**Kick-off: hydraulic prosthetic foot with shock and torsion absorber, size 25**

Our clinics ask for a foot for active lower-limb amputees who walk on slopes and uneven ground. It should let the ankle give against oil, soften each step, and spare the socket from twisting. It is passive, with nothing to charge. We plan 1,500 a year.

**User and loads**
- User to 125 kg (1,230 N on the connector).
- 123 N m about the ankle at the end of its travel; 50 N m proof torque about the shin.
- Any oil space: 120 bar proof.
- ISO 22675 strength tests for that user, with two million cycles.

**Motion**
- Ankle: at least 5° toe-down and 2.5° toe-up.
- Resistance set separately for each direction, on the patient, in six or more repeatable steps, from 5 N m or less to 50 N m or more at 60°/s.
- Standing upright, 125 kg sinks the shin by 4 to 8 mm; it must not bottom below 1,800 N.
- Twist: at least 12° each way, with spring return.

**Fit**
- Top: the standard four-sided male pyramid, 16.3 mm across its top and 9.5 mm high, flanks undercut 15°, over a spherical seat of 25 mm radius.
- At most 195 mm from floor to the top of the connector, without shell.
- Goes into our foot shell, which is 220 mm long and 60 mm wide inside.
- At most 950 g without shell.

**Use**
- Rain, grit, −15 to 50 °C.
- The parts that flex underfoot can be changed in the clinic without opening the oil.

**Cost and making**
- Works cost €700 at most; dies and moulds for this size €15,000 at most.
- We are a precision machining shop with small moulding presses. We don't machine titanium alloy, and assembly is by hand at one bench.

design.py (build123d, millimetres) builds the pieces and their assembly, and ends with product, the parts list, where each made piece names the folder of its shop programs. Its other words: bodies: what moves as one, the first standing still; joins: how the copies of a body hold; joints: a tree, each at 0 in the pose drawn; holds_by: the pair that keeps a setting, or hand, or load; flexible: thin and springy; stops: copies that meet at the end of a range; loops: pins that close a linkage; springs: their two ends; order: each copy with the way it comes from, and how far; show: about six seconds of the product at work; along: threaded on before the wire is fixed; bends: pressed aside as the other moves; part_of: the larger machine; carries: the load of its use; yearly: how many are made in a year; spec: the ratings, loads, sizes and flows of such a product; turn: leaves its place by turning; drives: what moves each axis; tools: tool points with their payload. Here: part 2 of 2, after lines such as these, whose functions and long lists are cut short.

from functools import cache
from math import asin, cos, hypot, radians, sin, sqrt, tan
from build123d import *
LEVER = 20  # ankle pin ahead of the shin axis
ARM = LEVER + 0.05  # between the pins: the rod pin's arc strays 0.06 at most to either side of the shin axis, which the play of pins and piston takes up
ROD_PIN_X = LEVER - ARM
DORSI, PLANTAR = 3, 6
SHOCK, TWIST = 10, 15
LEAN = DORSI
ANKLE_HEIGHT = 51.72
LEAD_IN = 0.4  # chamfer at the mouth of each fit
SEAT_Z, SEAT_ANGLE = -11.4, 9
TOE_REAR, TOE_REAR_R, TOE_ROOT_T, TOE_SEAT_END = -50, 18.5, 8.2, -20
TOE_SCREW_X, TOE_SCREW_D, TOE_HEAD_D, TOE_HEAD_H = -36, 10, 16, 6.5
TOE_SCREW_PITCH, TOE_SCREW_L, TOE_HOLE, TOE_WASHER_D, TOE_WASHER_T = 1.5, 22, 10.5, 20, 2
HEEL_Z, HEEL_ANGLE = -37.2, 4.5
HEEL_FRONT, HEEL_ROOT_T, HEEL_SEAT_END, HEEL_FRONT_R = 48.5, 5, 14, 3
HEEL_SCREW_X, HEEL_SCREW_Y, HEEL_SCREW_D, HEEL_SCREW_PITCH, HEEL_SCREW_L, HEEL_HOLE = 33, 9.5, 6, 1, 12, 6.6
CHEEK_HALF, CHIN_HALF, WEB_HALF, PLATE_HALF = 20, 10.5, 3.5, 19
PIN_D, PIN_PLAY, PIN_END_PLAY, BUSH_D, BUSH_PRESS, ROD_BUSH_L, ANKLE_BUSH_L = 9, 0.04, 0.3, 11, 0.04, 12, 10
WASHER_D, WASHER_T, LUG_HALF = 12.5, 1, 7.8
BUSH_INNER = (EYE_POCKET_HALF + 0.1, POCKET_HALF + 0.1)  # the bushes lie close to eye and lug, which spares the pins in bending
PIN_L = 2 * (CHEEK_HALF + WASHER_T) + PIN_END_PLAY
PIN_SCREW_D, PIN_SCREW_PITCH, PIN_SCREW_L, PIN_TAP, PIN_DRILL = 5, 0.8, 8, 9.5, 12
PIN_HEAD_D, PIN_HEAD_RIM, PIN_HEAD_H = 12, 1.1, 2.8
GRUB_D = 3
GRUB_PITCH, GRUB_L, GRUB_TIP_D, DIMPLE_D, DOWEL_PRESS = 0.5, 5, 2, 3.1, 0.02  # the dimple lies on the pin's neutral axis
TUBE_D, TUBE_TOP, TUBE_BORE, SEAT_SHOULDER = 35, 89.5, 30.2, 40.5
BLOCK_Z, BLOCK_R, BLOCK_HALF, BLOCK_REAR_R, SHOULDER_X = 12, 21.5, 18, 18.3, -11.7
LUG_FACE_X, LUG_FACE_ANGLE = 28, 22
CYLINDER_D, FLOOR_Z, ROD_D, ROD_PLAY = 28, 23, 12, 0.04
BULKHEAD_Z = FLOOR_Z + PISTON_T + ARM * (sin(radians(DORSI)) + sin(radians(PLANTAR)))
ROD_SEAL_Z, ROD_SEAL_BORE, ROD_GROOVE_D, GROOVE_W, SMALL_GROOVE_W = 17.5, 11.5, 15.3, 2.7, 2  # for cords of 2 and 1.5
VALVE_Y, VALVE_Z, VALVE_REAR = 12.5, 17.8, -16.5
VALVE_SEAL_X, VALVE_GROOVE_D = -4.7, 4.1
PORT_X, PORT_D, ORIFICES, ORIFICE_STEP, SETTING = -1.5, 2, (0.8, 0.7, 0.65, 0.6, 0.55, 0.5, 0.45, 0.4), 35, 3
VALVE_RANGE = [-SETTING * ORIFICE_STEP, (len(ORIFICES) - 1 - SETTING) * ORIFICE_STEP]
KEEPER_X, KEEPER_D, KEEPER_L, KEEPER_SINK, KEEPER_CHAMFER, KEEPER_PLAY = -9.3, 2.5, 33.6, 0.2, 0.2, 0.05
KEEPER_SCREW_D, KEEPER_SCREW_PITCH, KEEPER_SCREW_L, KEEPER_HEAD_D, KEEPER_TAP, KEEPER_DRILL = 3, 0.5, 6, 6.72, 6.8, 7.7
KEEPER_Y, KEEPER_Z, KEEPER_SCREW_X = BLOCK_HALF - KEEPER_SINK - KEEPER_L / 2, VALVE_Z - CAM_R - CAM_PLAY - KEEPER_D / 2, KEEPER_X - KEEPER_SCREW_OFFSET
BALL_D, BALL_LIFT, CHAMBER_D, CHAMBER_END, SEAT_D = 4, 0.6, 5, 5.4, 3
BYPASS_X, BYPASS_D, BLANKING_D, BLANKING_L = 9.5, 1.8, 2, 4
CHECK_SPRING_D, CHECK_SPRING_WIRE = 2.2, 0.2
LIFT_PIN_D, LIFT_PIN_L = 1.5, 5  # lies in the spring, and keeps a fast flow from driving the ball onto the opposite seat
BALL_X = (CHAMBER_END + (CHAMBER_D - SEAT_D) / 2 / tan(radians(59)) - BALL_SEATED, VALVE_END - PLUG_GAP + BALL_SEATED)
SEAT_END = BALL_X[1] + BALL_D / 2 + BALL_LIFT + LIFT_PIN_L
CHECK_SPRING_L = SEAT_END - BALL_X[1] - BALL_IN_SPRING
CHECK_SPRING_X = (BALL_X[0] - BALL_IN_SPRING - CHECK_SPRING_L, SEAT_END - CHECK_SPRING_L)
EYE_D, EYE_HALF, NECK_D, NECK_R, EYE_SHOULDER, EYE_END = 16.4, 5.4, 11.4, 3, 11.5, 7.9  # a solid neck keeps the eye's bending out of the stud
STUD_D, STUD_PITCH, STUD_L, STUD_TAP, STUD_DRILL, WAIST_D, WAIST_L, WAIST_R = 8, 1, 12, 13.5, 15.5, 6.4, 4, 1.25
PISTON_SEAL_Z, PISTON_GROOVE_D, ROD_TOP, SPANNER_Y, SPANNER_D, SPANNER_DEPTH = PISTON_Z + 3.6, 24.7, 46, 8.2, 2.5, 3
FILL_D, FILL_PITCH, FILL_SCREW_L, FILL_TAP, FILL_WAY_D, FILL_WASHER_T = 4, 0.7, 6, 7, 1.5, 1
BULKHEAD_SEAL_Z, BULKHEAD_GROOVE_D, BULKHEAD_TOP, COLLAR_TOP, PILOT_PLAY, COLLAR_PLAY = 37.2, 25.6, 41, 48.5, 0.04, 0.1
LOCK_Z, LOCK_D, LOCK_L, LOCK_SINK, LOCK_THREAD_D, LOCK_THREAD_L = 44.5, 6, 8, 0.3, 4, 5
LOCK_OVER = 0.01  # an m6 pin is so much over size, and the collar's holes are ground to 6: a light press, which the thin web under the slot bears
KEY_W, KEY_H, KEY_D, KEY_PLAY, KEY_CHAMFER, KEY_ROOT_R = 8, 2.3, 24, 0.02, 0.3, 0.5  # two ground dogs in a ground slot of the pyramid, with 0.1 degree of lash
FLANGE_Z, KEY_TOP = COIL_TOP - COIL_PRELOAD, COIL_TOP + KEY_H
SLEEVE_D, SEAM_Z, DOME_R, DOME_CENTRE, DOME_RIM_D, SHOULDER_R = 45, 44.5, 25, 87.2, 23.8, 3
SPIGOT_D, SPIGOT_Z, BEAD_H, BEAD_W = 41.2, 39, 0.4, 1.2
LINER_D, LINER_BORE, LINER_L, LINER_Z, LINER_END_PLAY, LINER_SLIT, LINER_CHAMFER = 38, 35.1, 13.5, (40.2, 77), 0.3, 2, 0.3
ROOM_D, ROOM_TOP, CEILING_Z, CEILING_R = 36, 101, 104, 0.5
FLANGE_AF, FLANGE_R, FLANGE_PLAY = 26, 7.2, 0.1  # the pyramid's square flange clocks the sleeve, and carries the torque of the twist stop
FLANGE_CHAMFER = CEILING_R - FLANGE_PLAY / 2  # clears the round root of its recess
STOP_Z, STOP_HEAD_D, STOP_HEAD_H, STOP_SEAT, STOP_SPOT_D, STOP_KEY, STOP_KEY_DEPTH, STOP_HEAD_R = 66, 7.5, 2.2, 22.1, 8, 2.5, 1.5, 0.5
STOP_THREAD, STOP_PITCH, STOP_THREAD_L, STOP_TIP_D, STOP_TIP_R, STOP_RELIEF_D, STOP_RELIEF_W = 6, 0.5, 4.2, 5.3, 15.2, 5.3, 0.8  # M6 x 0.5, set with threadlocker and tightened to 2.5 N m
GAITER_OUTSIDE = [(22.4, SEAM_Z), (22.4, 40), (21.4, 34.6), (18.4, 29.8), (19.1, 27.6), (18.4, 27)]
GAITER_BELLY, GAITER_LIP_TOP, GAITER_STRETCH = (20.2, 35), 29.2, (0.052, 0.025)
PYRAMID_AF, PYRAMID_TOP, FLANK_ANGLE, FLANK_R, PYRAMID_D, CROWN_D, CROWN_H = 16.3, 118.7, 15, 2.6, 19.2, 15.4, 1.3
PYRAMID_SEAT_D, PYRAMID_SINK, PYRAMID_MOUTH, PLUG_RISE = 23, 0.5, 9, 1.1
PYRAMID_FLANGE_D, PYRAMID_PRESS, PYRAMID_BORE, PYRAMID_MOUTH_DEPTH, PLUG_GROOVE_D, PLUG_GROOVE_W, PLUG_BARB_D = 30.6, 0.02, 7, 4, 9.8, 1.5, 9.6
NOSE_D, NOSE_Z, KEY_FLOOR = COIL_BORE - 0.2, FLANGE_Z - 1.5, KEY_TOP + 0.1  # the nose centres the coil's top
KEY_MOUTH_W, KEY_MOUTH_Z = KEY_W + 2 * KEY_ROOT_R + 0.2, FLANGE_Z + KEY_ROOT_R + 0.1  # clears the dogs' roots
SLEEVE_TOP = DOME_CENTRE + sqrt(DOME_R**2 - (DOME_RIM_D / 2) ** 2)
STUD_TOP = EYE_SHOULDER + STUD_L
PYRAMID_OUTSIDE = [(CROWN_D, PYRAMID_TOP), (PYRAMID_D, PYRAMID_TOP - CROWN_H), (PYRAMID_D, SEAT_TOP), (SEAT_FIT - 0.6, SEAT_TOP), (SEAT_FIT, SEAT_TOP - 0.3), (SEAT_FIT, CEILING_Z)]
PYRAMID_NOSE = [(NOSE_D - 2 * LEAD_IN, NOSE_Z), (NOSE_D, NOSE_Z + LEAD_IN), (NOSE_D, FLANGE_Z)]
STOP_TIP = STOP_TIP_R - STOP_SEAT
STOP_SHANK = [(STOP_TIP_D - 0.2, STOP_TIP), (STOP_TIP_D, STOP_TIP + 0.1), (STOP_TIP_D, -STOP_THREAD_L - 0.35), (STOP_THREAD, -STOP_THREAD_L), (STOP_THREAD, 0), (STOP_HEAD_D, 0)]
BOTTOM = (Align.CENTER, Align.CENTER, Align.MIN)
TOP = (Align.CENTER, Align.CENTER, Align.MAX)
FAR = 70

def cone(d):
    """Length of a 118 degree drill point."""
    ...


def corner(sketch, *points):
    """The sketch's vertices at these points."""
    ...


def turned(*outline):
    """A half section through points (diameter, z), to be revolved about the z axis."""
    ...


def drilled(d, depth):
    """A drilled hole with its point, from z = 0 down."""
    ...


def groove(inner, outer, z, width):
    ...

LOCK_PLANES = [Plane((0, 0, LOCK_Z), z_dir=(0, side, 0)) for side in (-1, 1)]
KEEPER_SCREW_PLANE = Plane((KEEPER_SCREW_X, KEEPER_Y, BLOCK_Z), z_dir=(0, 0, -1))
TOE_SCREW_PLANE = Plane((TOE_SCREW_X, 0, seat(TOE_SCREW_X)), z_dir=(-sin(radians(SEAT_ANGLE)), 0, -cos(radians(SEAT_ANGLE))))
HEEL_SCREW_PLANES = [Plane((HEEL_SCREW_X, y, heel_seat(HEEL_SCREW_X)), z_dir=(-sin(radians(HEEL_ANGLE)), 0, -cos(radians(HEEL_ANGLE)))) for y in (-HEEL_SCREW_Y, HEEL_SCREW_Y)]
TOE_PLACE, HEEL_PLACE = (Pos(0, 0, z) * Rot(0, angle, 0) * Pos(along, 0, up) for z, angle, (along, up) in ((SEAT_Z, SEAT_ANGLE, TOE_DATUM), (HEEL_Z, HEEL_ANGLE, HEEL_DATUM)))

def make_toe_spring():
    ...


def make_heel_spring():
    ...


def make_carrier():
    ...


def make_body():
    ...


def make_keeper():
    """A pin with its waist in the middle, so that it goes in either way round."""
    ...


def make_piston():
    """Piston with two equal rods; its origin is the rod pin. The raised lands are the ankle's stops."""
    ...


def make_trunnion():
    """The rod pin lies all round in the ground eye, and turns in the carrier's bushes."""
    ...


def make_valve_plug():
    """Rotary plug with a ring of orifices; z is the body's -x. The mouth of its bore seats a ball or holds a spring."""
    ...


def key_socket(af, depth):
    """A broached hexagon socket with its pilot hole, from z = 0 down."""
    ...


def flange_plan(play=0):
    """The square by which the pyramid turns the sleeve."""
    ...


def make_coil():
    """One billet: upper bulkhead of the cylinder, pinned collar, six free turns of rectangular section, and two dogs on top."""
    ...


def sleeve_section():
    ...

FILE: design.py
def make_sleeve():
    with BuildPart() as sleeve:
        revolve(sleeve_section(), Axis.Z)
        for z in LINER_Z:
            revolve(groove(0, LINER_D, z + LINER_L / 2, LINER_L + LINER_END_PLAY), Axis.Z, mode=Mode.SUBTRACT)
        with BuildPart(mode=Mode.SUBTRACT) as recess:
            extrude(flange_plan(), SPIGOT_Z - CEILING_Z)
            fillet(recess.faces().sort_by(Axis.Z)[-1].edges(), CEILING_R)

        # Seat and thread of the stop screw
        with BuildSketch(Plane.YZ.offset(STOP_SEAT)):
            with Locations((0, STOP_Z)):
                Circle(STOP_SPOT_D / 2)
        extrude(amount=STOP_HEAD_H, mode=Mode.SUBTRACT)
        with BuildSketch(Plane.YZ):
            with Locations((0, STOP_Z)):
                Circle(STOP_THREAD / 2)
        extrude(amount=SLEEVE_D, mode=Mode.SUBTRACT)
    return sleeve.part


def make_liner():
    """A slit wear ring: it is curled up to go in, and springs out into its recess, where heat and cold can't loosen it."""
    with BuildPart() as liner:
        Cylinder(LINER_D / 2, LINER_L, align=BOTTOM)
        Cylinder(LINER_BORE / 2, LINER_L, align=BOTTOM, mode=Mode.SUBTRACT)
        chamfer(liner.edges().filter_by(GeomType.CIRCLE), LINER_CHAMFER)
        with Locations((0, LINER_D / 2, 0)):
            Box(LINER_SLIT, LINER_D / 2, LINER_L, align=BOTTOM, mode=Mode.SUBTRACT)
    return liner.part


def flank_profile():
    """Two opposite flanks of the pyramid, undercut, with their root radii."""
    root = PYRAMID_AF / 2 - (PYRAMID_TOP - SLEEVE_TOP) * tan(radians(FLANK_ANGLE))
    half = [(PYRAMID_FLANGE_D, 0), (PYRAMID_FLANGE_D, SLEEVE_TOP), (root, SLEEVE_TOP), (PYRAMID_AF / 2, PYRAMID_TOP)]
    with BuildSketch() as side:
        Polygon(*half, *[(-x, z) for x, z in half[::-1]], align=None)
        fillet(corner(side, (root, SLEEVE_TOP), (-root, SLEEVE_TOP)), FLANK_R)
    return side.sketch


def make_pyramid():
    """Goes into the sleeve from inside, so that the adapter's screws pull its flange against the cap."""
    with BuildPart() as pyramid:
        extrude(flange_plan(FLANGE_PLAY), FLANGE_Z - CEILING_Z)
        chamfer(pyramid.faces().sort_by(Axis.Z)[-1].edges(), FLANGE_CHAMFER)
        revolve(turned((0, PYRAMID_TOP), *PYRAMID_OUTSIDE, *PYRAMID_NOSE[::-1], (0, NOSE_Z)), Axis.Z)
        for plane in (Plane.XZ, Plane.YZ):
            with BuildSketch(plane):
                add(flank_profile())
            extrude(amount=FAR, both=True, mode=Mode.INTERSECT)

        # Slot for the coil's dogs, bore, and the plug's seat
        with Locations((0, 0, KEY_FLOOR)):
            Box(FAR, KEY_W, FAR, align=TOP, mode=Mode.SUBTRACT)
        with Locations((0, 0, KEY_MOUTH_Z)):
            Box(FAR, KEY_MOUTH_W, FAR, align=TOP, mode=Mode.SUBTRACT)
        with Locations((0, 0, PYRAMID_TOP)):
            Cylinder(PYRAMID_BORE / 2, PYRAMID_TOP - NOSE_Z, align=TOP, mode=Mode.SUBTRACT)
            Cylinder(PYRAMID_MOUTH / 2, PYRAMID_MOUTH_DEPTH, align=TOP, mode=Mode.SUBTRACT)
        revolve(groove(0, PLUG_GROOVE_D, PYRAMID_TOP - PYRAMID_MOUTH_DEPTH + PLUG_GROOVE_W / 2, PLUG_GROOVE_W), Axis.Z, mode=Mode.SUBTRACT)
    return pyramid.part


def make_stop_screw():
    with BuildPart() as screw:
        revolve(turned((0, STOP_TIP), *STOP_SHANK, (STOP_HEAD_D, STOP_HEAD_H), (0, STOP_HEAD_H)), Axis.Z)
        fillet(screw.edges().sort_by(Axis.Z)[-1], STOP_HEAD_R)
        revolve(groove(STOP_RELIEF_D, STOP_HEAD_D, -STOP_RELIEF_W / 2, STOP_RELIEF_W), Axis.Z, mode=Mode.SUBTRACT)
        with Locations((0, 0, STOP_HEAD_H)):
            add(key_socket(STOP_KEY, STOP_KEY_DEPTH), mode=Mode.SUBTRACT)
    return screw.part


def gaiter_section():
    lip, cuff = (d / 2 / (1 + stretch) for d, stretch in zip((TUBE_D, SPIGOT_D), GAITER_STRETCH))
    inside = [(lip, GAITER_OUTSIDE[-1][1]), (lip, GAITER_LIP_TOP), GAITER_BELLY, (cuff + BEAD_H, SPIGOT_Z - 0.6), (cuff + BEAD_H, SPIGOT_Z + BEAD_W), (cuff, SPIGOT_Z + BEAD_W + 2 * BEAD_H), (cuff, SEAM_Z)]
    with BuildSketch(Plane.XZ) as section:
        Polygon(*GAITER_OUTSIDE, *inside, align=None)
        fillet(corner(section, *GAITER_OUTSIDE[1:3], GAITER_BELLY), 4)
        fillet(corner(section, GAITER_OUTSIDE[3]), 2)
        fillet(corner(section, GAITER_OUTSIDE[4]), 0.6)
    return section.sketch


def make_gaiter():
    with BuildPart() as gaiter:
        revolve(gaiter_section(), Axis.Z)
    return gaiter.part


def pivot_pin():
    d, half = PIN_D - PIN_PLAY, PIN_L / 2
    with BuildPart() as pin:
        Cylinder(d / 2, PIN_L)
        chamfer(pin.edges().filter_by(GeomType.CIRCLE), LEAD_IN)
        with Locations(Plane.XY.offset(half), Plane.YX.offset(half)):
            Cylinder(PIN_SCREW_D / 2, PIN_TAP, align=TOP, mode=Mode.SUBTRACT)
            add(drilled(PIN_SCREW_D - PIN_SCREW_PITCH, PIN_DRILL), mode=Mode.SUBTRACT)
    return pin.part


def make_rod_pin():
    return pivot_pin()


def dimple_depth():
    """So deep that the set screw, flush with the lug's nose, seats on the drill's cone."""
    return PIN_D / 2 - (LUG_FACE_X - LEVER - GRUB_L) - cone(DIMPLE_D - GRUB_TIP_D)


def make_ankle_pin():
    with BuildPart() as pin:
        add(pivot_pin())
        with Locations(Plane.YZ.offset(PIN_D / 2)):
            add(drilled(DIMPLE_D, dimple_depth()), mode=Mode.SUBTRACT)
    return pin.part


def make_check_spring():
    with BuildPart() as spring:
        Cylinder(CHECK_SPRING_D / 2, CHECK_SPRING_L, align=BOTTOM)
        Cylinder(CHECK_SPRING_D / 2 - CHECK_SPRING_WIRE, CHECK_SPRING_L, align=BOTTOM, mode=Mode.SUBTRACT)
    return spring.part


# Bought parts
def ring(bore, outside, length):
    with BuildPart() as part:
        Cylinder(outside / 2, length, align=BOTTOM)
        Cylinder(bore / 2, length, align=BOTTOM, mode=Mode.SUBTRACT)
    return part.part


def o_ring(bore, cord):
    with BuildPart() as part:
        Torus((bore + cord) / 2, cord / 2)
    return part.part


def dowel(d, length):
    with BuildPart() as part:
        Cylinder(d / 2, length, align=BOTTOM)
        chamfer(part.edges().filter_by(GeomType.CIRCLE), d / 10)
    return part.part


def make_lock_pin():
    with BuildPart() as part:
        Cylinder((LOCK_D + LOCK_OVER) / 2, LOCK_L, align=BOTTOM)
        chamfer(part.edges().sort_by(Axis.Z)[0], LOCK_D / 10)
        chamfer(part.edges().sort_by(Axis.Z)[-1], 0.2)
        with Locations((0, 0, LOCK_L)):
            add(drilled(LOCK_THREAD_D - 0.7, LOCK_THREAD_L), mode=Mode.SUBTRACT)
    return part.part


def screw(d, length, head_d, head_h, edge, key):
    with BuildPart() as part:
        Cylinder(head_d / 2, head_h, align=BOTTOM)
        fillet(part.edges().sort_by(Axis.Z)[-1], edge)
        Cylinder(d / 2, length, align=TOP)
        chamfer(part.edges().sort_by(Axis.Z)[0], d / 10)
        with Locations((0, 0, head_h)):
            add(key_socket(key, 0.6 * head_h), mode=Mode.SUBTRACT)
    return part.part


def dome(d, rim, height):
    """Half section of a domed head."""
    with BuildSketch(Plane.XZ) as section:
        with BuildLine():
            TangentArc((0, height), (d / 2, rim), tangent=(1, 0))
            Polyline((d / 2, rim), (d / 2, 0), (0, 0), (0, height))
        make_face()
    return section.sketch


def make_pin_screw():
    with BuildPart() as part:
        revolve(dome(PIN_HEAD_D, PIN_HEAD_RIM, PIN_HEAD_H), Axis.Z)
        fillet(part.edges().filter_by(GeomType.CIRCLE).filter_by_position(Axis.Z, PIN_HEAD_RIM - 0.01, PIN_HEAD_RIM + 0.01), 0.6)
        Cylinder(PIN_SCREW_D / 2, PIN_SCREW_L, align=TOP)
        chamfer(part.edges().sort_by(Axis.Z)[0], 0.5)
        with BuildSketch(Plane.XY.offset(0.5)) as lobes:
            Circle(2.35)
            with PolarLocations(2.65, 6):
                Circle(1, mode=Mode.SUBTRACT)
        extrude(amount=PIN_HEAD_H, mode=Mode.SUBTRACT)
    return part.part


def make_heel_screw():
    with BuildPart() as part:
        revolve(dome(10.5, 1.2, 3.3), Axis.Z)
        Cylinder(6.8, 1.2, align=BOTTOM)
        Cylinder(HEEL_SCREW_D / 2, HEEL_SCREW_L, align=TOP)
        chamfer(part.edges().sort_by(Axis.Z)[0], 0.6)
        with Locations((0, 0, 3.3)):
            add(key_socket(4, 2.1), mode=Mode.SUBTRACT)
    return part.part


def make_set_screw():
    with BuildPart() as part:
        Cylinder(GRUB_D / 2, GRUB_L, align=TOP)
        chamfer(part.edges().sort_by(Axis.Z)[0], (GRUB_D - GRUB_TIP_D) / 2)
        add(key_socket(1.5, 2), mode=Mode.SUBTRACT)
    return part.part


def make_keeper_screw():
    with BuildPart() as part:
        revolve(turned((0, 0), (KEEPER_HEAD_D, 0), (KEEPER_SCREW_D, (KEEPER_SCREW_D - KEEPER_HEAD_D) / 2), (KEEPER_SCREW_D, -KEEPER_SCREW_L), (0, -KEEPER_SCREW_L)), Axis.Z)
        chamfer(part.edges().sort_by(Axis.Z)[0], 0.3)
        add(key_socket(2, 1.1), mode=Mode.SUBTRACT)
    return part.part


def make_fill_screw():
    with BuildPart() as part:
        revolve(dome(7.6, 0.4, 2.2), Axis.Z)
        Cylinder(FILL_D / 2, FILL_SCREW_L, align=TOP)
        with Locations((0, 0, 2.2)):
            add(key_socket(2.5, 1.3), mode=Mode.SUBTRACT)
    return part.part


def make_pyramid_plug():
    with BuildPart() as part:
        revolve(dome(PYRAMID_MOUTH, PYRAMID_MOUTH_DEPTH, PYRAMID_MOUTH_DEPTH + PLUG_RISE), Axis.Z)
        revolve(turned((0, 0), (PYRAMID_MOUTH, 0), (PLUG_BARB_D, PLUG_GROOVE_W - 0.2), (0, PLUG_GROOVE_W - 0.2)), Axis.Z)
        Cylinder(PYRAMID_BORE / 2 - 0.3, PYRAMID_MOUTH_DEPTH - 0.7, align=BOTTOM, mode=Mode.SUBTRACT)
    return part.part


def make_ball():
    with BuildPart() as part:
        Sphere(BALL_D / 2)
    return part.part


SHIN = Pos(0, 0, ANKLE_HEIGHT)
FOOT = SHIN * Pos(LEVER, 0, 0) * Rot(0, -LEAN, 0) * Pos(-LEVER, 0, 0)
PISTON = SHIN * Pos(0, 0, -ARM * sin(radians(LEAN)))
ACROSS = [Rot(90, 0, 0), Rot(-90, 0, 0)]
VALVES = [SHIN * Location(Plane((0, y, VALVE_Z), x_dir=(0, 0, 1), z_dir=(-1, 0, 0))) for y in (-VALVE_Y, VALVE_Y)]

if __name__ == "__main__":
    rod_bush, ankle_bush = (ring(PIN_D, BUSH_D + BUSH_PRESS, length) for length in (ROD_BUSH_L, ANKLE_BUSH_L))
    liner, lift_pin, washer, pin_screw = make_liner(), dowel(LIFT_PIN_D, LIFT_PIN_L), ring(PIN_D + 0.2, WASHER_D, WASHER_T), make_pin_screw()
    heel_screw, valve_plug, ball, check_spring = make_heel_screw(), make_valve_plug(), make_ball(), make_check_spring()
    rod_seal, valve_seal, lock_pin, blanking_pin = o_ring(ROD_SEAL_BORE, 2), o_ring(4, 1.5), make_lock_pin(), dowel(BLANKING_D, BLANKING_L)
    pivots = [place * turn for place in (FOOT * Pos(ROD_PIN_X, 0, 0), SHIN * Pos(LEVER, 0, 0)) for turn in ACROSS]
    toe_bolt = FOOT * Location(TOE_SCREW_PLANE) * Pos(0, 0, TOE_ROOT_T)
    assembly = Compound(children=[
        FOOT * make_carrier(),  # Carrier-1
        FOOT * TOE_PLACE * make_toe_spring(),  # Toe spring-1
        FOOT * HEEL_PLACE * make_heel_spring(),  # Heel spring-1
        toe_bolt * ring(TOE_HOLE, TOE_WASHER_D, TOE_WASHER_T),  # Toe washer-1

        toe_bolt * Pos(0, 0, TOE_WASHER_T) * screw(TOE_SCREW_D, TOE_SCREW_L, TOE_HEAD_D, TOE_HEAD_H, 0.8, 8),  # Toe screw-1
        *[FOOT * Location(plane) * Pos(0, 0, HEEL_ROOT_T) * heel_screw for plane in HEEL_SCREW_PLANES],  # Heel screw
        *[place * Pos(0, 0, BUSH_INNER[0]) * rod_bush for place in pivots[:2]],  # Rod bush
        *[place * Pos(0, 0, BUSH_INNER[1]) * ankle_bush for place in pivots[2:]],  # Ankle bush
        *[place * Pos(0, 0, CHEEK_HALF) * washer for place in pivots],  # Thrust washer
        *[place * Pos(0, 0, LUG_HALF) * washer for place in pivots[2:]],  # Thrust washer
        *[place * Pos(0, 0, PIN_L / 2) * pin_screw for place in pivots],  # Pin screw
        pivots[0] * make_rod_pin(),  # Rod pin-1
        pivots[2] * make_ankle_pin(),  # Ankle pin-1
        SHIN * Pos(LUG_FACE_X, 0, 0) * Rot(0, 90, 0) * make_set_screw(),  # Set screw-1
        SHIN * make_body(),  # Body-1
        *[place * valve_plug for place in VALVES],  # Valve plug
        *[place * Pos(0, 0, -VALVE_SEAL_X) * valve_seal for place in VALVES],  # Valve seal
        *[place * Pos(0, 0, -x) * ball for place, x in zip(VALVES, BALL_X)],  # Check ball
        *[place * Pos(0, 0, -x - CHECK_SPRING_L) * check_spring for place, x in zip(VALVES, CHECK_SPRING_X)],  # Check spring
        *[place * Pos(0, 0, -x - LIFT_PIN_L) * lift_pin for place, x in zip(VALVES, (CHECK_SPRING_X[0], SEAT_END - LIFT_PIN_L))],  # Lift pin
        SHIN * Pos(KEEPER_X, KEEPER_Y, KEEPER_Z) * ACROSS[1] * make_keeper(),  # Keeper-1
        SHIN * Location(KEEPER_SCREW_PLANE) * make_keeper_screw(),  # Keeper screw-1
        *[SHIN * Pos(BYPASS_X, y, BLOCK_Z) * blanking_pin for y in (-VALVE_Y, VALVE_Y)],  # Blanking pin
        *[SHIN * Pos(0, 0, z) * rod_seal for z in (ROD_SEAL_Z, BULKHEAD_SEAL_Z)],  # Rod seal
        PISTON * make_piston(),  # Piston-1
        PISTON * Pos(0, 0, PISTON_SEAL_Z) * o_ring(24, 2),  # Piston seal-1
        PISTON * make_trunnion(),  # Trunnion-1
        PISTON * Pos(0, 0, ROD_TOP) * ring(4.2, 7.9, FILL_WASHER_T),  # Fill washer-1
        PISTON * Pos(0, 0, ROD_TOP + FILL_WASHER_T) * make_fill_screw(),  # Fill screw-1
        SHIN * make_coil(),  # Coil-1
        SHIN * Pos(0, 0, BULKHEAD_SEAL_Z) * o_ring(25, 1.5),  # Bulkhead seal-1
        *[SHIN * Location(plane) * Pos(0, 0, TUBE_D / 2 - LOCK_SINK - LOCK_L) * lock_pin for plane in LOCK_PLANES],  # Lock pin
        SHIN * make_sleeve(),  # Sleeve-1
        *[SHIN * Pos(0, 0, z) * liner for z in LINER_Z],  # Liner
        SHIN * Rot(0, 0, 90) * make_pyramid(),  # Pyramid-1
        SHIN * Pos(0, 0, PYRAMID_TOP - PYRAMID_MOUTH_DEPTH) * make_pyramid_plug(),  # Pyramid plug-1
        SHIN * Pos(STOP_SEAT, 0, STOP_Z) * Rot(0, 90, 0) * make_stop_screw(),  # Stop screw-1
        SHIN * make_gaiter(),  # Gaiter-1
    ])


def at(x, y, z, frame=SHIN):
    return list((frame * Pos(x, y, z)).position)


def thread(male, d, pitch, start, end):
    return {"male": male, "d": d, "pitch": pitch, "from": list(start), "to": list(end)}


def bought_screw(name, finish, material, d, pitch, length):
    return {"bought": name, "finish": finish, "material": material, "threads": [thread(True, d, pitch, (0, 0, 0), (0, 0, -length))]}


def put(*copies, way=(0, 0, 1), travel=30, **more):
    return {"put": list(copies), "from": list(way), "travel": travel, **more}


def pair(name, first=1):
    return [f"{name}-{first}", f"{name}-{first + 1}"]


DOWN, AHEAD, BEHIND, NEAR, AWAY = (0, 0, -1), (1, 0, 0), (-1, 0, 0), (0, -1, 0), (0, 1, 0)
UNDER_TOE, UNDER_HEEL = ((-sin(radians(a - LEAN)), 0, -cos(radians(a - LEAN))) for a in (SEAT_ANGLE, HEEL_ANGLE))
ANKLE_RANGE = [-PLANTAR - LEAN, DORSI - LEAN]
STEP = [{"move": {"ankle": ANKLE_RANGE[0], "shock.slide": -5, "plantar check": -BALL_LIFT}, "seconds": 1},
        {"move": {"ankle": ANKLE_RANGE[1], "shock.slide": -3, "shock.turn": 12, "plantar check": 0, "dorsi check": BALL_LIFT}, "seconds": 1.2},
        {"move": {"shock.slide": -5.5, "shock.turn": -12, "dorsi check": 0}, "seconds": 1},
        {"move": {"ankle": 0, "shock.slide": 0, "shock.turn": 0}, "seconds": 0.8}]

product = {
    "name": "Hydraulic prosthetic foot with shock and torsion absorber",
    "yearly": 1500,
    "pieces": {
        "Carrier": {"folder": "carrier", "material": "aluminium 7075-T6", "finish": "black anodised"},
        "Toe spring": {"folder": "toe_spring", "material": "carbon fibre epoxy laminate", "finish": "black plastic"},
        "Heel spring": {"folder": "heel_spring", "material": "carbon fibre epoxy laminate", "finish": "black plastic"},
        "Body": {"folder": "body", "material": "aluminium 7075-T6", "finish": "black anodised",
                 "threads": [thread(False, GRUB_D, GRUB_PITCH, (LUG_FACE_X, 0, 0), (LEVER + PIN_D / 2, 0, 0)),
                             thread(False, KEEPER_SCREW_D, KEEPER_SCREW_PITCH, (KEEPER_SCREW_X, KEEPER_Y, BLOCK_Z + (KEEPER_HEAD_D - KEEPER_SCREW_D) / 2), (KEEPER_SCREW_X, KEEPER_Y, BLOCK_Z + KEEPER_TAP))]},
        "Piston": {"folder": "piston", "material": "stainless steel 420", "finish": "stainless steel", "threads": [thread(False, STUD_D, STUD_PITCH, (0, 0, EYE_SHOULDER), (0, 0, EYE_SHOULDER + STUD_TAP))]},
        "Trunnion": {"folder": "trunnion", "material": "stainless steel 420", "finish": "stainless steel", "threads": [thread(True, STUD_D, STUD_PITCH, (0, 0, STUD_TOP), (0, 0, EYE_SHOULDER + WAIST_L))]},
        "Valve plug": {"folder": "valve_plug", "material": "stainless steel 303", "finish": "stainless steel"},
        "Keeper": {"folder": "keeper", "material": "stainless steel 420", "finish": "stainless steel"},
        "Coil": {"folder": "coil", "material": "stainless steel 420", "finish": "stainless steel"},
        "Sleeve": {"folder": "sleeve", "material": "aluminium 7075-T6", "finish": "black anodised", "threads": [thread(False, STOP_THREAD, STOP_PITCH, (STOP_SEAT, 0, STOP_Z), (ROOM_D / 2, 0, STOP_Z))]},
        "Liner": {"folder": "liner", "material": "acetal (POM)", "finish": "grey plastic", "flexible": True},  # with PTFE grease in the gap between the two
        "Pyramid": {"folder": "pyramid", "material": "stainless steel 420", "finish": "polished stainless steel"},
        "Stop screw": {"folder": "stop_screw", "material": "stainless steel 420", "finish": "stainless steel", "threads": [thread(True, STOP_THREAD, STOP_PITCH, (0, 0, -STOP_RELIEF_W), (0, 0, -STOP_THREAD_L))]},
        "Gaiter": {"folder": "gaiter", "material": "rubber NBR", "finish": "black rubber"},
        "Rod pin": {"folder": "rod_pin", "material": "stainless steel 420", "finish": "stainless steel"},
        "Ankle pin": {"folder": "ankle_pin", "material": "stainless steel 420", "finish": "stainless steel"},
        "Check spring": {"folder": "check_spring", "material": "stainless steel 304", "finish": "stainless steel"},
        "Toe screw": bought_screw("DIN 6912 low head socket screw M10x22, stainless A4-80, with threadlocker", "stainless steel", "stainless steel", TOE_SCREW_D, TOE_SCREW_PITCH, TOE_SCREW_L),
        "Toe washer": {"bought": "ISO7089 M10", "finish": "stainless steel"},
        # The heel screws are tightened to 15 N m, and are of titanium alloy for it
        "Heel screw": bought_screw("ISO 7380-2 flanged button screw M6x12, titanium grade 5, with threadlocker", "titanium", "titanium", HEEL_SCREW_D, HEEL_SCREW_PITCH, HEEL_SCREW_L),
        "Pin screw": bought_screw("truss head screw M5x8, six-lobe T25, stainless A4-70, black oxide, with threadlocker", "blackened steel", "stainless steel", PIN_SCREW_D, PIN_SCREW_PITCH, PIN_SCREW_L),
        "Rod bush": {"bought": "PTFE-lined wrapped bush 9x11x12", "finish": "bronze", "material": "bronze"},
        "Ankle bush": {"bought": "PTFE-lined wrapped bush 9x11x10", "finish": "bronze", "material": "bronze"},
        "Thrust washer": {"bought": "acetal thrust washer 9.2x12.5x1", "finish": "black plastic", "material": "acetal (POM)"},
        "Set screw": {"bought": "ISO4026 M3x5", "finish": "stainless steel"},  # set with threadlocker
        "Lock pin": {"bought": "pull dowel 6 m6 x 8, hardened stainless, tapped M4", "finish": "stainless steel", "material": "stainless steel"},
        "Lift pin": {"bought": "ISO2338 1.5x5"},
        "Keeper screw": {"bought": "ISO10642 M3x6", "finish": "stainless steel"},  # set with threadlocker
        "Blanking pin": {"bought": "ISO2338 2x4", "finish": "stainless steel"},
        "Check ball": {"bought": "BALL 4"},
        "Valve seal": {"bought": "ORING 4x1.5", "material": "rubber NBR"},
        # The sliding seals are 90 Shore A. The hardest setting gives 61 bar; on its stops the piston bears on metal, and 120 bar is the proof
        "Rod seal": {"bought": "ORING 11.5x2", "material": "rubber NBR"},
        "Piston seal": {"bought": "ORING 24x2", "material": "rubber NBR"},
        "Bulkhead seal": {"bought": "ORING 25x1.5", "material": "rubber NBR"},
        "Fill screw": {"bought": "ISO7380 M4x6"},
        "Fill washer": {"bought": "DIN 7603 copper sealing washer 4x8x1", "finish": "copper", "material": "copper"},
        "Pyramid plug": {"bought": "domed snap-in blanking plug 9 mm", "finish": "black plastic", "material": "LDPE"},
    },
    "bodies": {
        "foot": ["Carrier-1"],
        "cylinder": ["Body-1", "Ankle pin-1", "Set screw-1", *pair("Lock pin"), "Lift pin-2", *pair("Pin screw", 3), *pair("Thrust washer", 5), "Keeper-1", "Keeper screw-1",
                     *pair("Blanking pin"), *pair("Rod seal"), *pair("Check spring"), "Coil-1", "Bulkhead seal-1", "Gaiter-1"],
        "piston": ["Piston-1", "Piston seal-1", "Trunnion-1", "Fill washer-1", "Fill screw-1"],
        "sleeve": ["Sleeve-1", *pair("Liner"), "Pyramid-1", "Pyramid plug-1", "Stop screw-1"],
        "plantar plug": ["Valve plug-1", "Valve seal-1", "Lift pin-1"],
        "dorsi plug": ["Valve plug-2", "Valve seal-2"],
        "plantar ball": ["Check ball-1"],
        "dorsi ball": ["Check ball-2"],
    },
    "joins": [*[[bush, "Carrier-1", "press"] for bush in pair("Rod bush") + pair("Ankle bush")],
              *[[pin, "Body-1", "press"] for pin in pair("Lock pin") + pair("Blanking pin")], *[[pin, "Coil-1", "press"] for pin in pair("Lock pin")],
              *[[liner, "Sleeve-1", "snap"] for liner in pair("Liner")], ["Pyramid-1", "Sleeve-1", "press"], ["Pyramid plug-1", "Pyramid-1", "snap"]],
    "joints": [
        # Seal friction holds only the unloaded foot; under the wearer the oil damps the ankle, and nothing locks it
        {"name": "ankle", "type": "hinge", "on": "foot", "moves": "cylinder", "at": at(LEVER, 0, 0), "axis": [0, 1, 0], "range": ANKLE_RANGE, "holds_by": ["Piston seal-1", "Body-1"]},
        {"name": "piston", "type": "slide", "on": "cylinder", "moves": "piston", "at": at(0, 0, FLOOR_Z), "axis": [0, 0, 1], "range": [ARM * (sin(radians(LEAN)) - sin(radians(a))) for a in (DORSI, -PLANTAR)]},
        {"name": "shock", "type": "turn-slide", "on": "cylinder", "moves": "sleeve", "at": at(0, 0, STOP_Z), "axis": [0, 0, 1], "range": {"slide": [-SHOCK, 0], "turn": [-TWIST, TWIST]}},
        {"name": "plantar valve", "type": "hinge", "on": "cylinder", "moves": "plantar plug", "at": at(0, -VALVE_Y, VALVE_Z), "axis": [1, 0, 0], "range": VALVE_RANGE, "holds_by": ["Valve seal-1", "Body-1"]},
        {"name": "dorsi valve", "type": "hinge", "on": "cylinder", "moves": "dorsi plug", "at": at(0, VALVE_Y, VALVE_Z), "axis": [1, 0, 0], "range": VALVE_RANGE, "holds_by": ["Valve seal-2", "Body-1"]},
        {"name": "plantar check", "type": "slide", "on": "cylinder", "moves": "plantar ball", "at": at(BALL_X[0], -VALVE_Y, VALVE_Z), "axis": [1, 0, 0], "range": [-BALL_LIFT, 0], "holds_by": "load"},
        {"name": "dorsi check", "type": "slide", "on": "cylinder", "moves": "dorsi ball", "at": at(BALL_X[1], VALVE_Y, VALVE_Z), "axis": [1, 0, 0], "range": [0, BALL_LIFT], "holds_by": "load"},
    ],
    "loops": [{"between": ["piston", "foot"], "type": "slot", "at": at(ROD_PIN_X, 0, 0, FOOT), "axis": [0, 1, 0], "along": [1, 0, 0]}],
    "stops": [{"joint": "ankle", "at": ANKLE_RANGE[1], "between": ["Piston-1", "Body-1"]}, {"joint": "ankle", "at": ANKLE_RANGE[0], "between": ["Piston-1", "Coil-1"]},
              *[{"joint": joint, "at": end, "between": ["Stop screw-1", "Body-1"]} for joint, end in (("shock.slide", 0), ("shock.turn", -TWIST), ("shock.turn", TWIST))],
              {"joint": "shock.slide", "at": -SHOCK, "between": ["Sleeve-1", "Body-1"]},
              *[{"joint": joint, "at": end, "between": [plug, "Keeper-1"]} for joint, plug in zip(("plantar valve", "dorsi valve"), pair("Valve plug")) for end in VALVE_RANGE],
              {"joint": "plantar check", "at": 0, "between": ["Check ball-1", "Body-1"]}, {"joint": "plantar check", "at": -BALL_LIFT, "between": ["Check ball-1", "Lift pin-1"]},
              {"joint": "dorsi check", "at": 0, "between": ["Check ball-2", "Valve plug-2"]}, {"joint": "dorsi check", "at": BALL_LIFT, "between": ["Check ball-2", "Lift pin-2"]}],
    "springs": [{"copy": "Coil-1", "from": ["cylinder", at(0, 0, BULKHEAD_Z)], "to": ["sleeve", at(0, 0, FLANGE_Z)]},
                {"copy": "Check spring-1", "from": ["plantar plug", at(CHECK_SPRING_X[0], -VALVE_Y, VALVE_Z)], "to": ["plantar ball", at(CHECK_SPRING_X[0] + CHECK_SPRING_L, -VALVE_Y, VALVE_Z)]},
                {"copy": "Check spring-2", "from": ["cylinder", at(SEAT_END, VALVE_Y, VALVE_Z)], "to": ["dorsi ball", at(CHECK_SPRING_X[1], VALVE_Y, VALVE_Z)]}],
    "bends": [["Gaiter-1", "Sleeve-1"]],
    # The oil, which isn't drawn, goes in under vacuum before the fill screw, while the piston is pumped
    "order": [
        {"group": "plantar plug", "steps": [put("Valve plug-1"), put("Valve seal-1", way=AHEAD, travel=12), put("Check spring-1", way=AHEAD, travel=12), put("Lift pin-1", way=AHEAD, travel=12)]},
        {"group": "dorsi plug", "steps": [put("Valve plug-2"), put("Valve seal-2", way=AHEAD, travel=12)]},
        {"group": "piston", "steps": [put("Piston-1"), put("Piston seal-1")]},
        {"group": "coil", "steps": [put("Coil-1"), put("Rod seal-2", way=DOWN, travel=10), put("Bulkhead seal-1", way=DOWN, travel=10)]},
        {"group": "sleeve", "steps": [put("Sleeve-1"), put("Pyramid-1", way=DOWN, travel=90), put("Liner-2", way=DOWN, travel=60), put("Liner-1", way=DOWN)]},
        {"group": "unit", "steps": [
            put("Body-1"), put(*pair("Blanking pin"), way=DOWN), put("Rod seal-1", way=DOWN),
            put("Check spring-2", way=BEHIND, travel=35), put("Lift pin-2", way=BEHIND, travel=35), put(*pair("Check ball"), way=BEHIND), put("@plantar plug", way=BEHIND), put("@dorsi plug", way=BEHIND),
            put("Keeper-1", way=AWAY, travel=36), put("Keeper screw-1", way=DOWN),
            put("@piston", travel=90), put("Trunnion-1", way=DOWN), put("@coil", travel=65), put("Lock pin-1", way=NEAR, travel=12), put("Lock pin-2", way=AWAY, travel=12), put("Fill washer-1", travel=65), put("Fill screw-1", travel=70),
            put("Gaiter-1", travel=85), put("@sleeve", travel=70), put("Stop screw-1", way=AHEAD, travel=12), put("Pyramid plug-1", travel=10),
            put("Thrust washer-5", way=NEAR, travel=15), put("Thrust washer-6", way=AWAY, travel=15)]},
        put("Carrier-1"), put("Rod bush-1", "Ankle bush-1", way=NEAR, travel=20), put("Rod bush-2", "Ankle bush-2", way=AWAY, travel=20),
        put("@unit"), put("Ankle pin-1", "Rod pin-1", way=NEAR, travel=50), put("Set screw-1", way=AHEAD, travel=12),
        put("Thrust washer-1", "Thrust washer-3", way=NEAR, travel=10), put("Pin screw-1", "Pin screw-3", way=NEAR, travel=15),
        put("Thrust washer-2", "Thrust washer-4", way=AWAY, travel=10), put("Pin screw-2", "Pin screw-4", way=AWAY, travel=15),
        {"put": ["Toe spring-1"], "turn": {"at": at(26, 0, -30, FOOT), "axis": [0, -1, 0], "angle": 10}, "path": [[-103, 0, 14], [-100, 0, -18]]},
        put("Toe washer-1", way=UNDER_TOE, travel=10), put("Toe screw-1", way=UNDER_TOE),
        put("Heel spring-1", way=UNDER_HEEL, travel=15), put(*pair("Heel screw"), way=UNDER_HEEL, travel=15),
    ],
    "show": [{"move": {"plantar valve": 2 * ORIFICE_STEP, "dorsi valve": -2 * ORIFICE_STEP}, "seconds": 0.8}, *STEP],
    # No supply, motor, sensor, board or cable: the wearer works every axis against the oil and the springs
    "drives": [],
    "tools": [{"on": "Pyramid-1", "at": at(0, 0, PYRAMID_TOP), "payload_kg": 125}],
    "carries": [{"on": ["Pyramid-1"], "newtons": 1230}],
    "part_of": "prosthetic leg",
    "spec": {"grams": 855,
             "loads": [{"joint": "ankle", "newton_metres": 123}, {"joint": "shock.turn", "newton_metres": 50}, {"in": "Body-1", "bar": 120}],
             "flows": [{"of": "oil", "bar": 120, "in": at(-12.5, 0, FLOOR_Z + 0.2), "out": at(-12.5, 0, BULKHEAD_Z - 0.2), "open": {"ankle": -4, "dorsi check": BALL_LIFT}, "shut": {"ankle": -4}, "bore": 0.5},
                       {"of": "oil", "bar": 120, "in": at(-12.5, 0, BULKHEAD_Z - 0.2), "out": at(-12.5, 0, FLOOR_Z + 0.2), "open": {"ankle": -4, "plantar check": -BALL_LIFT}, "shut": {"ankle": -4}, "bore": 0.5}]},
}
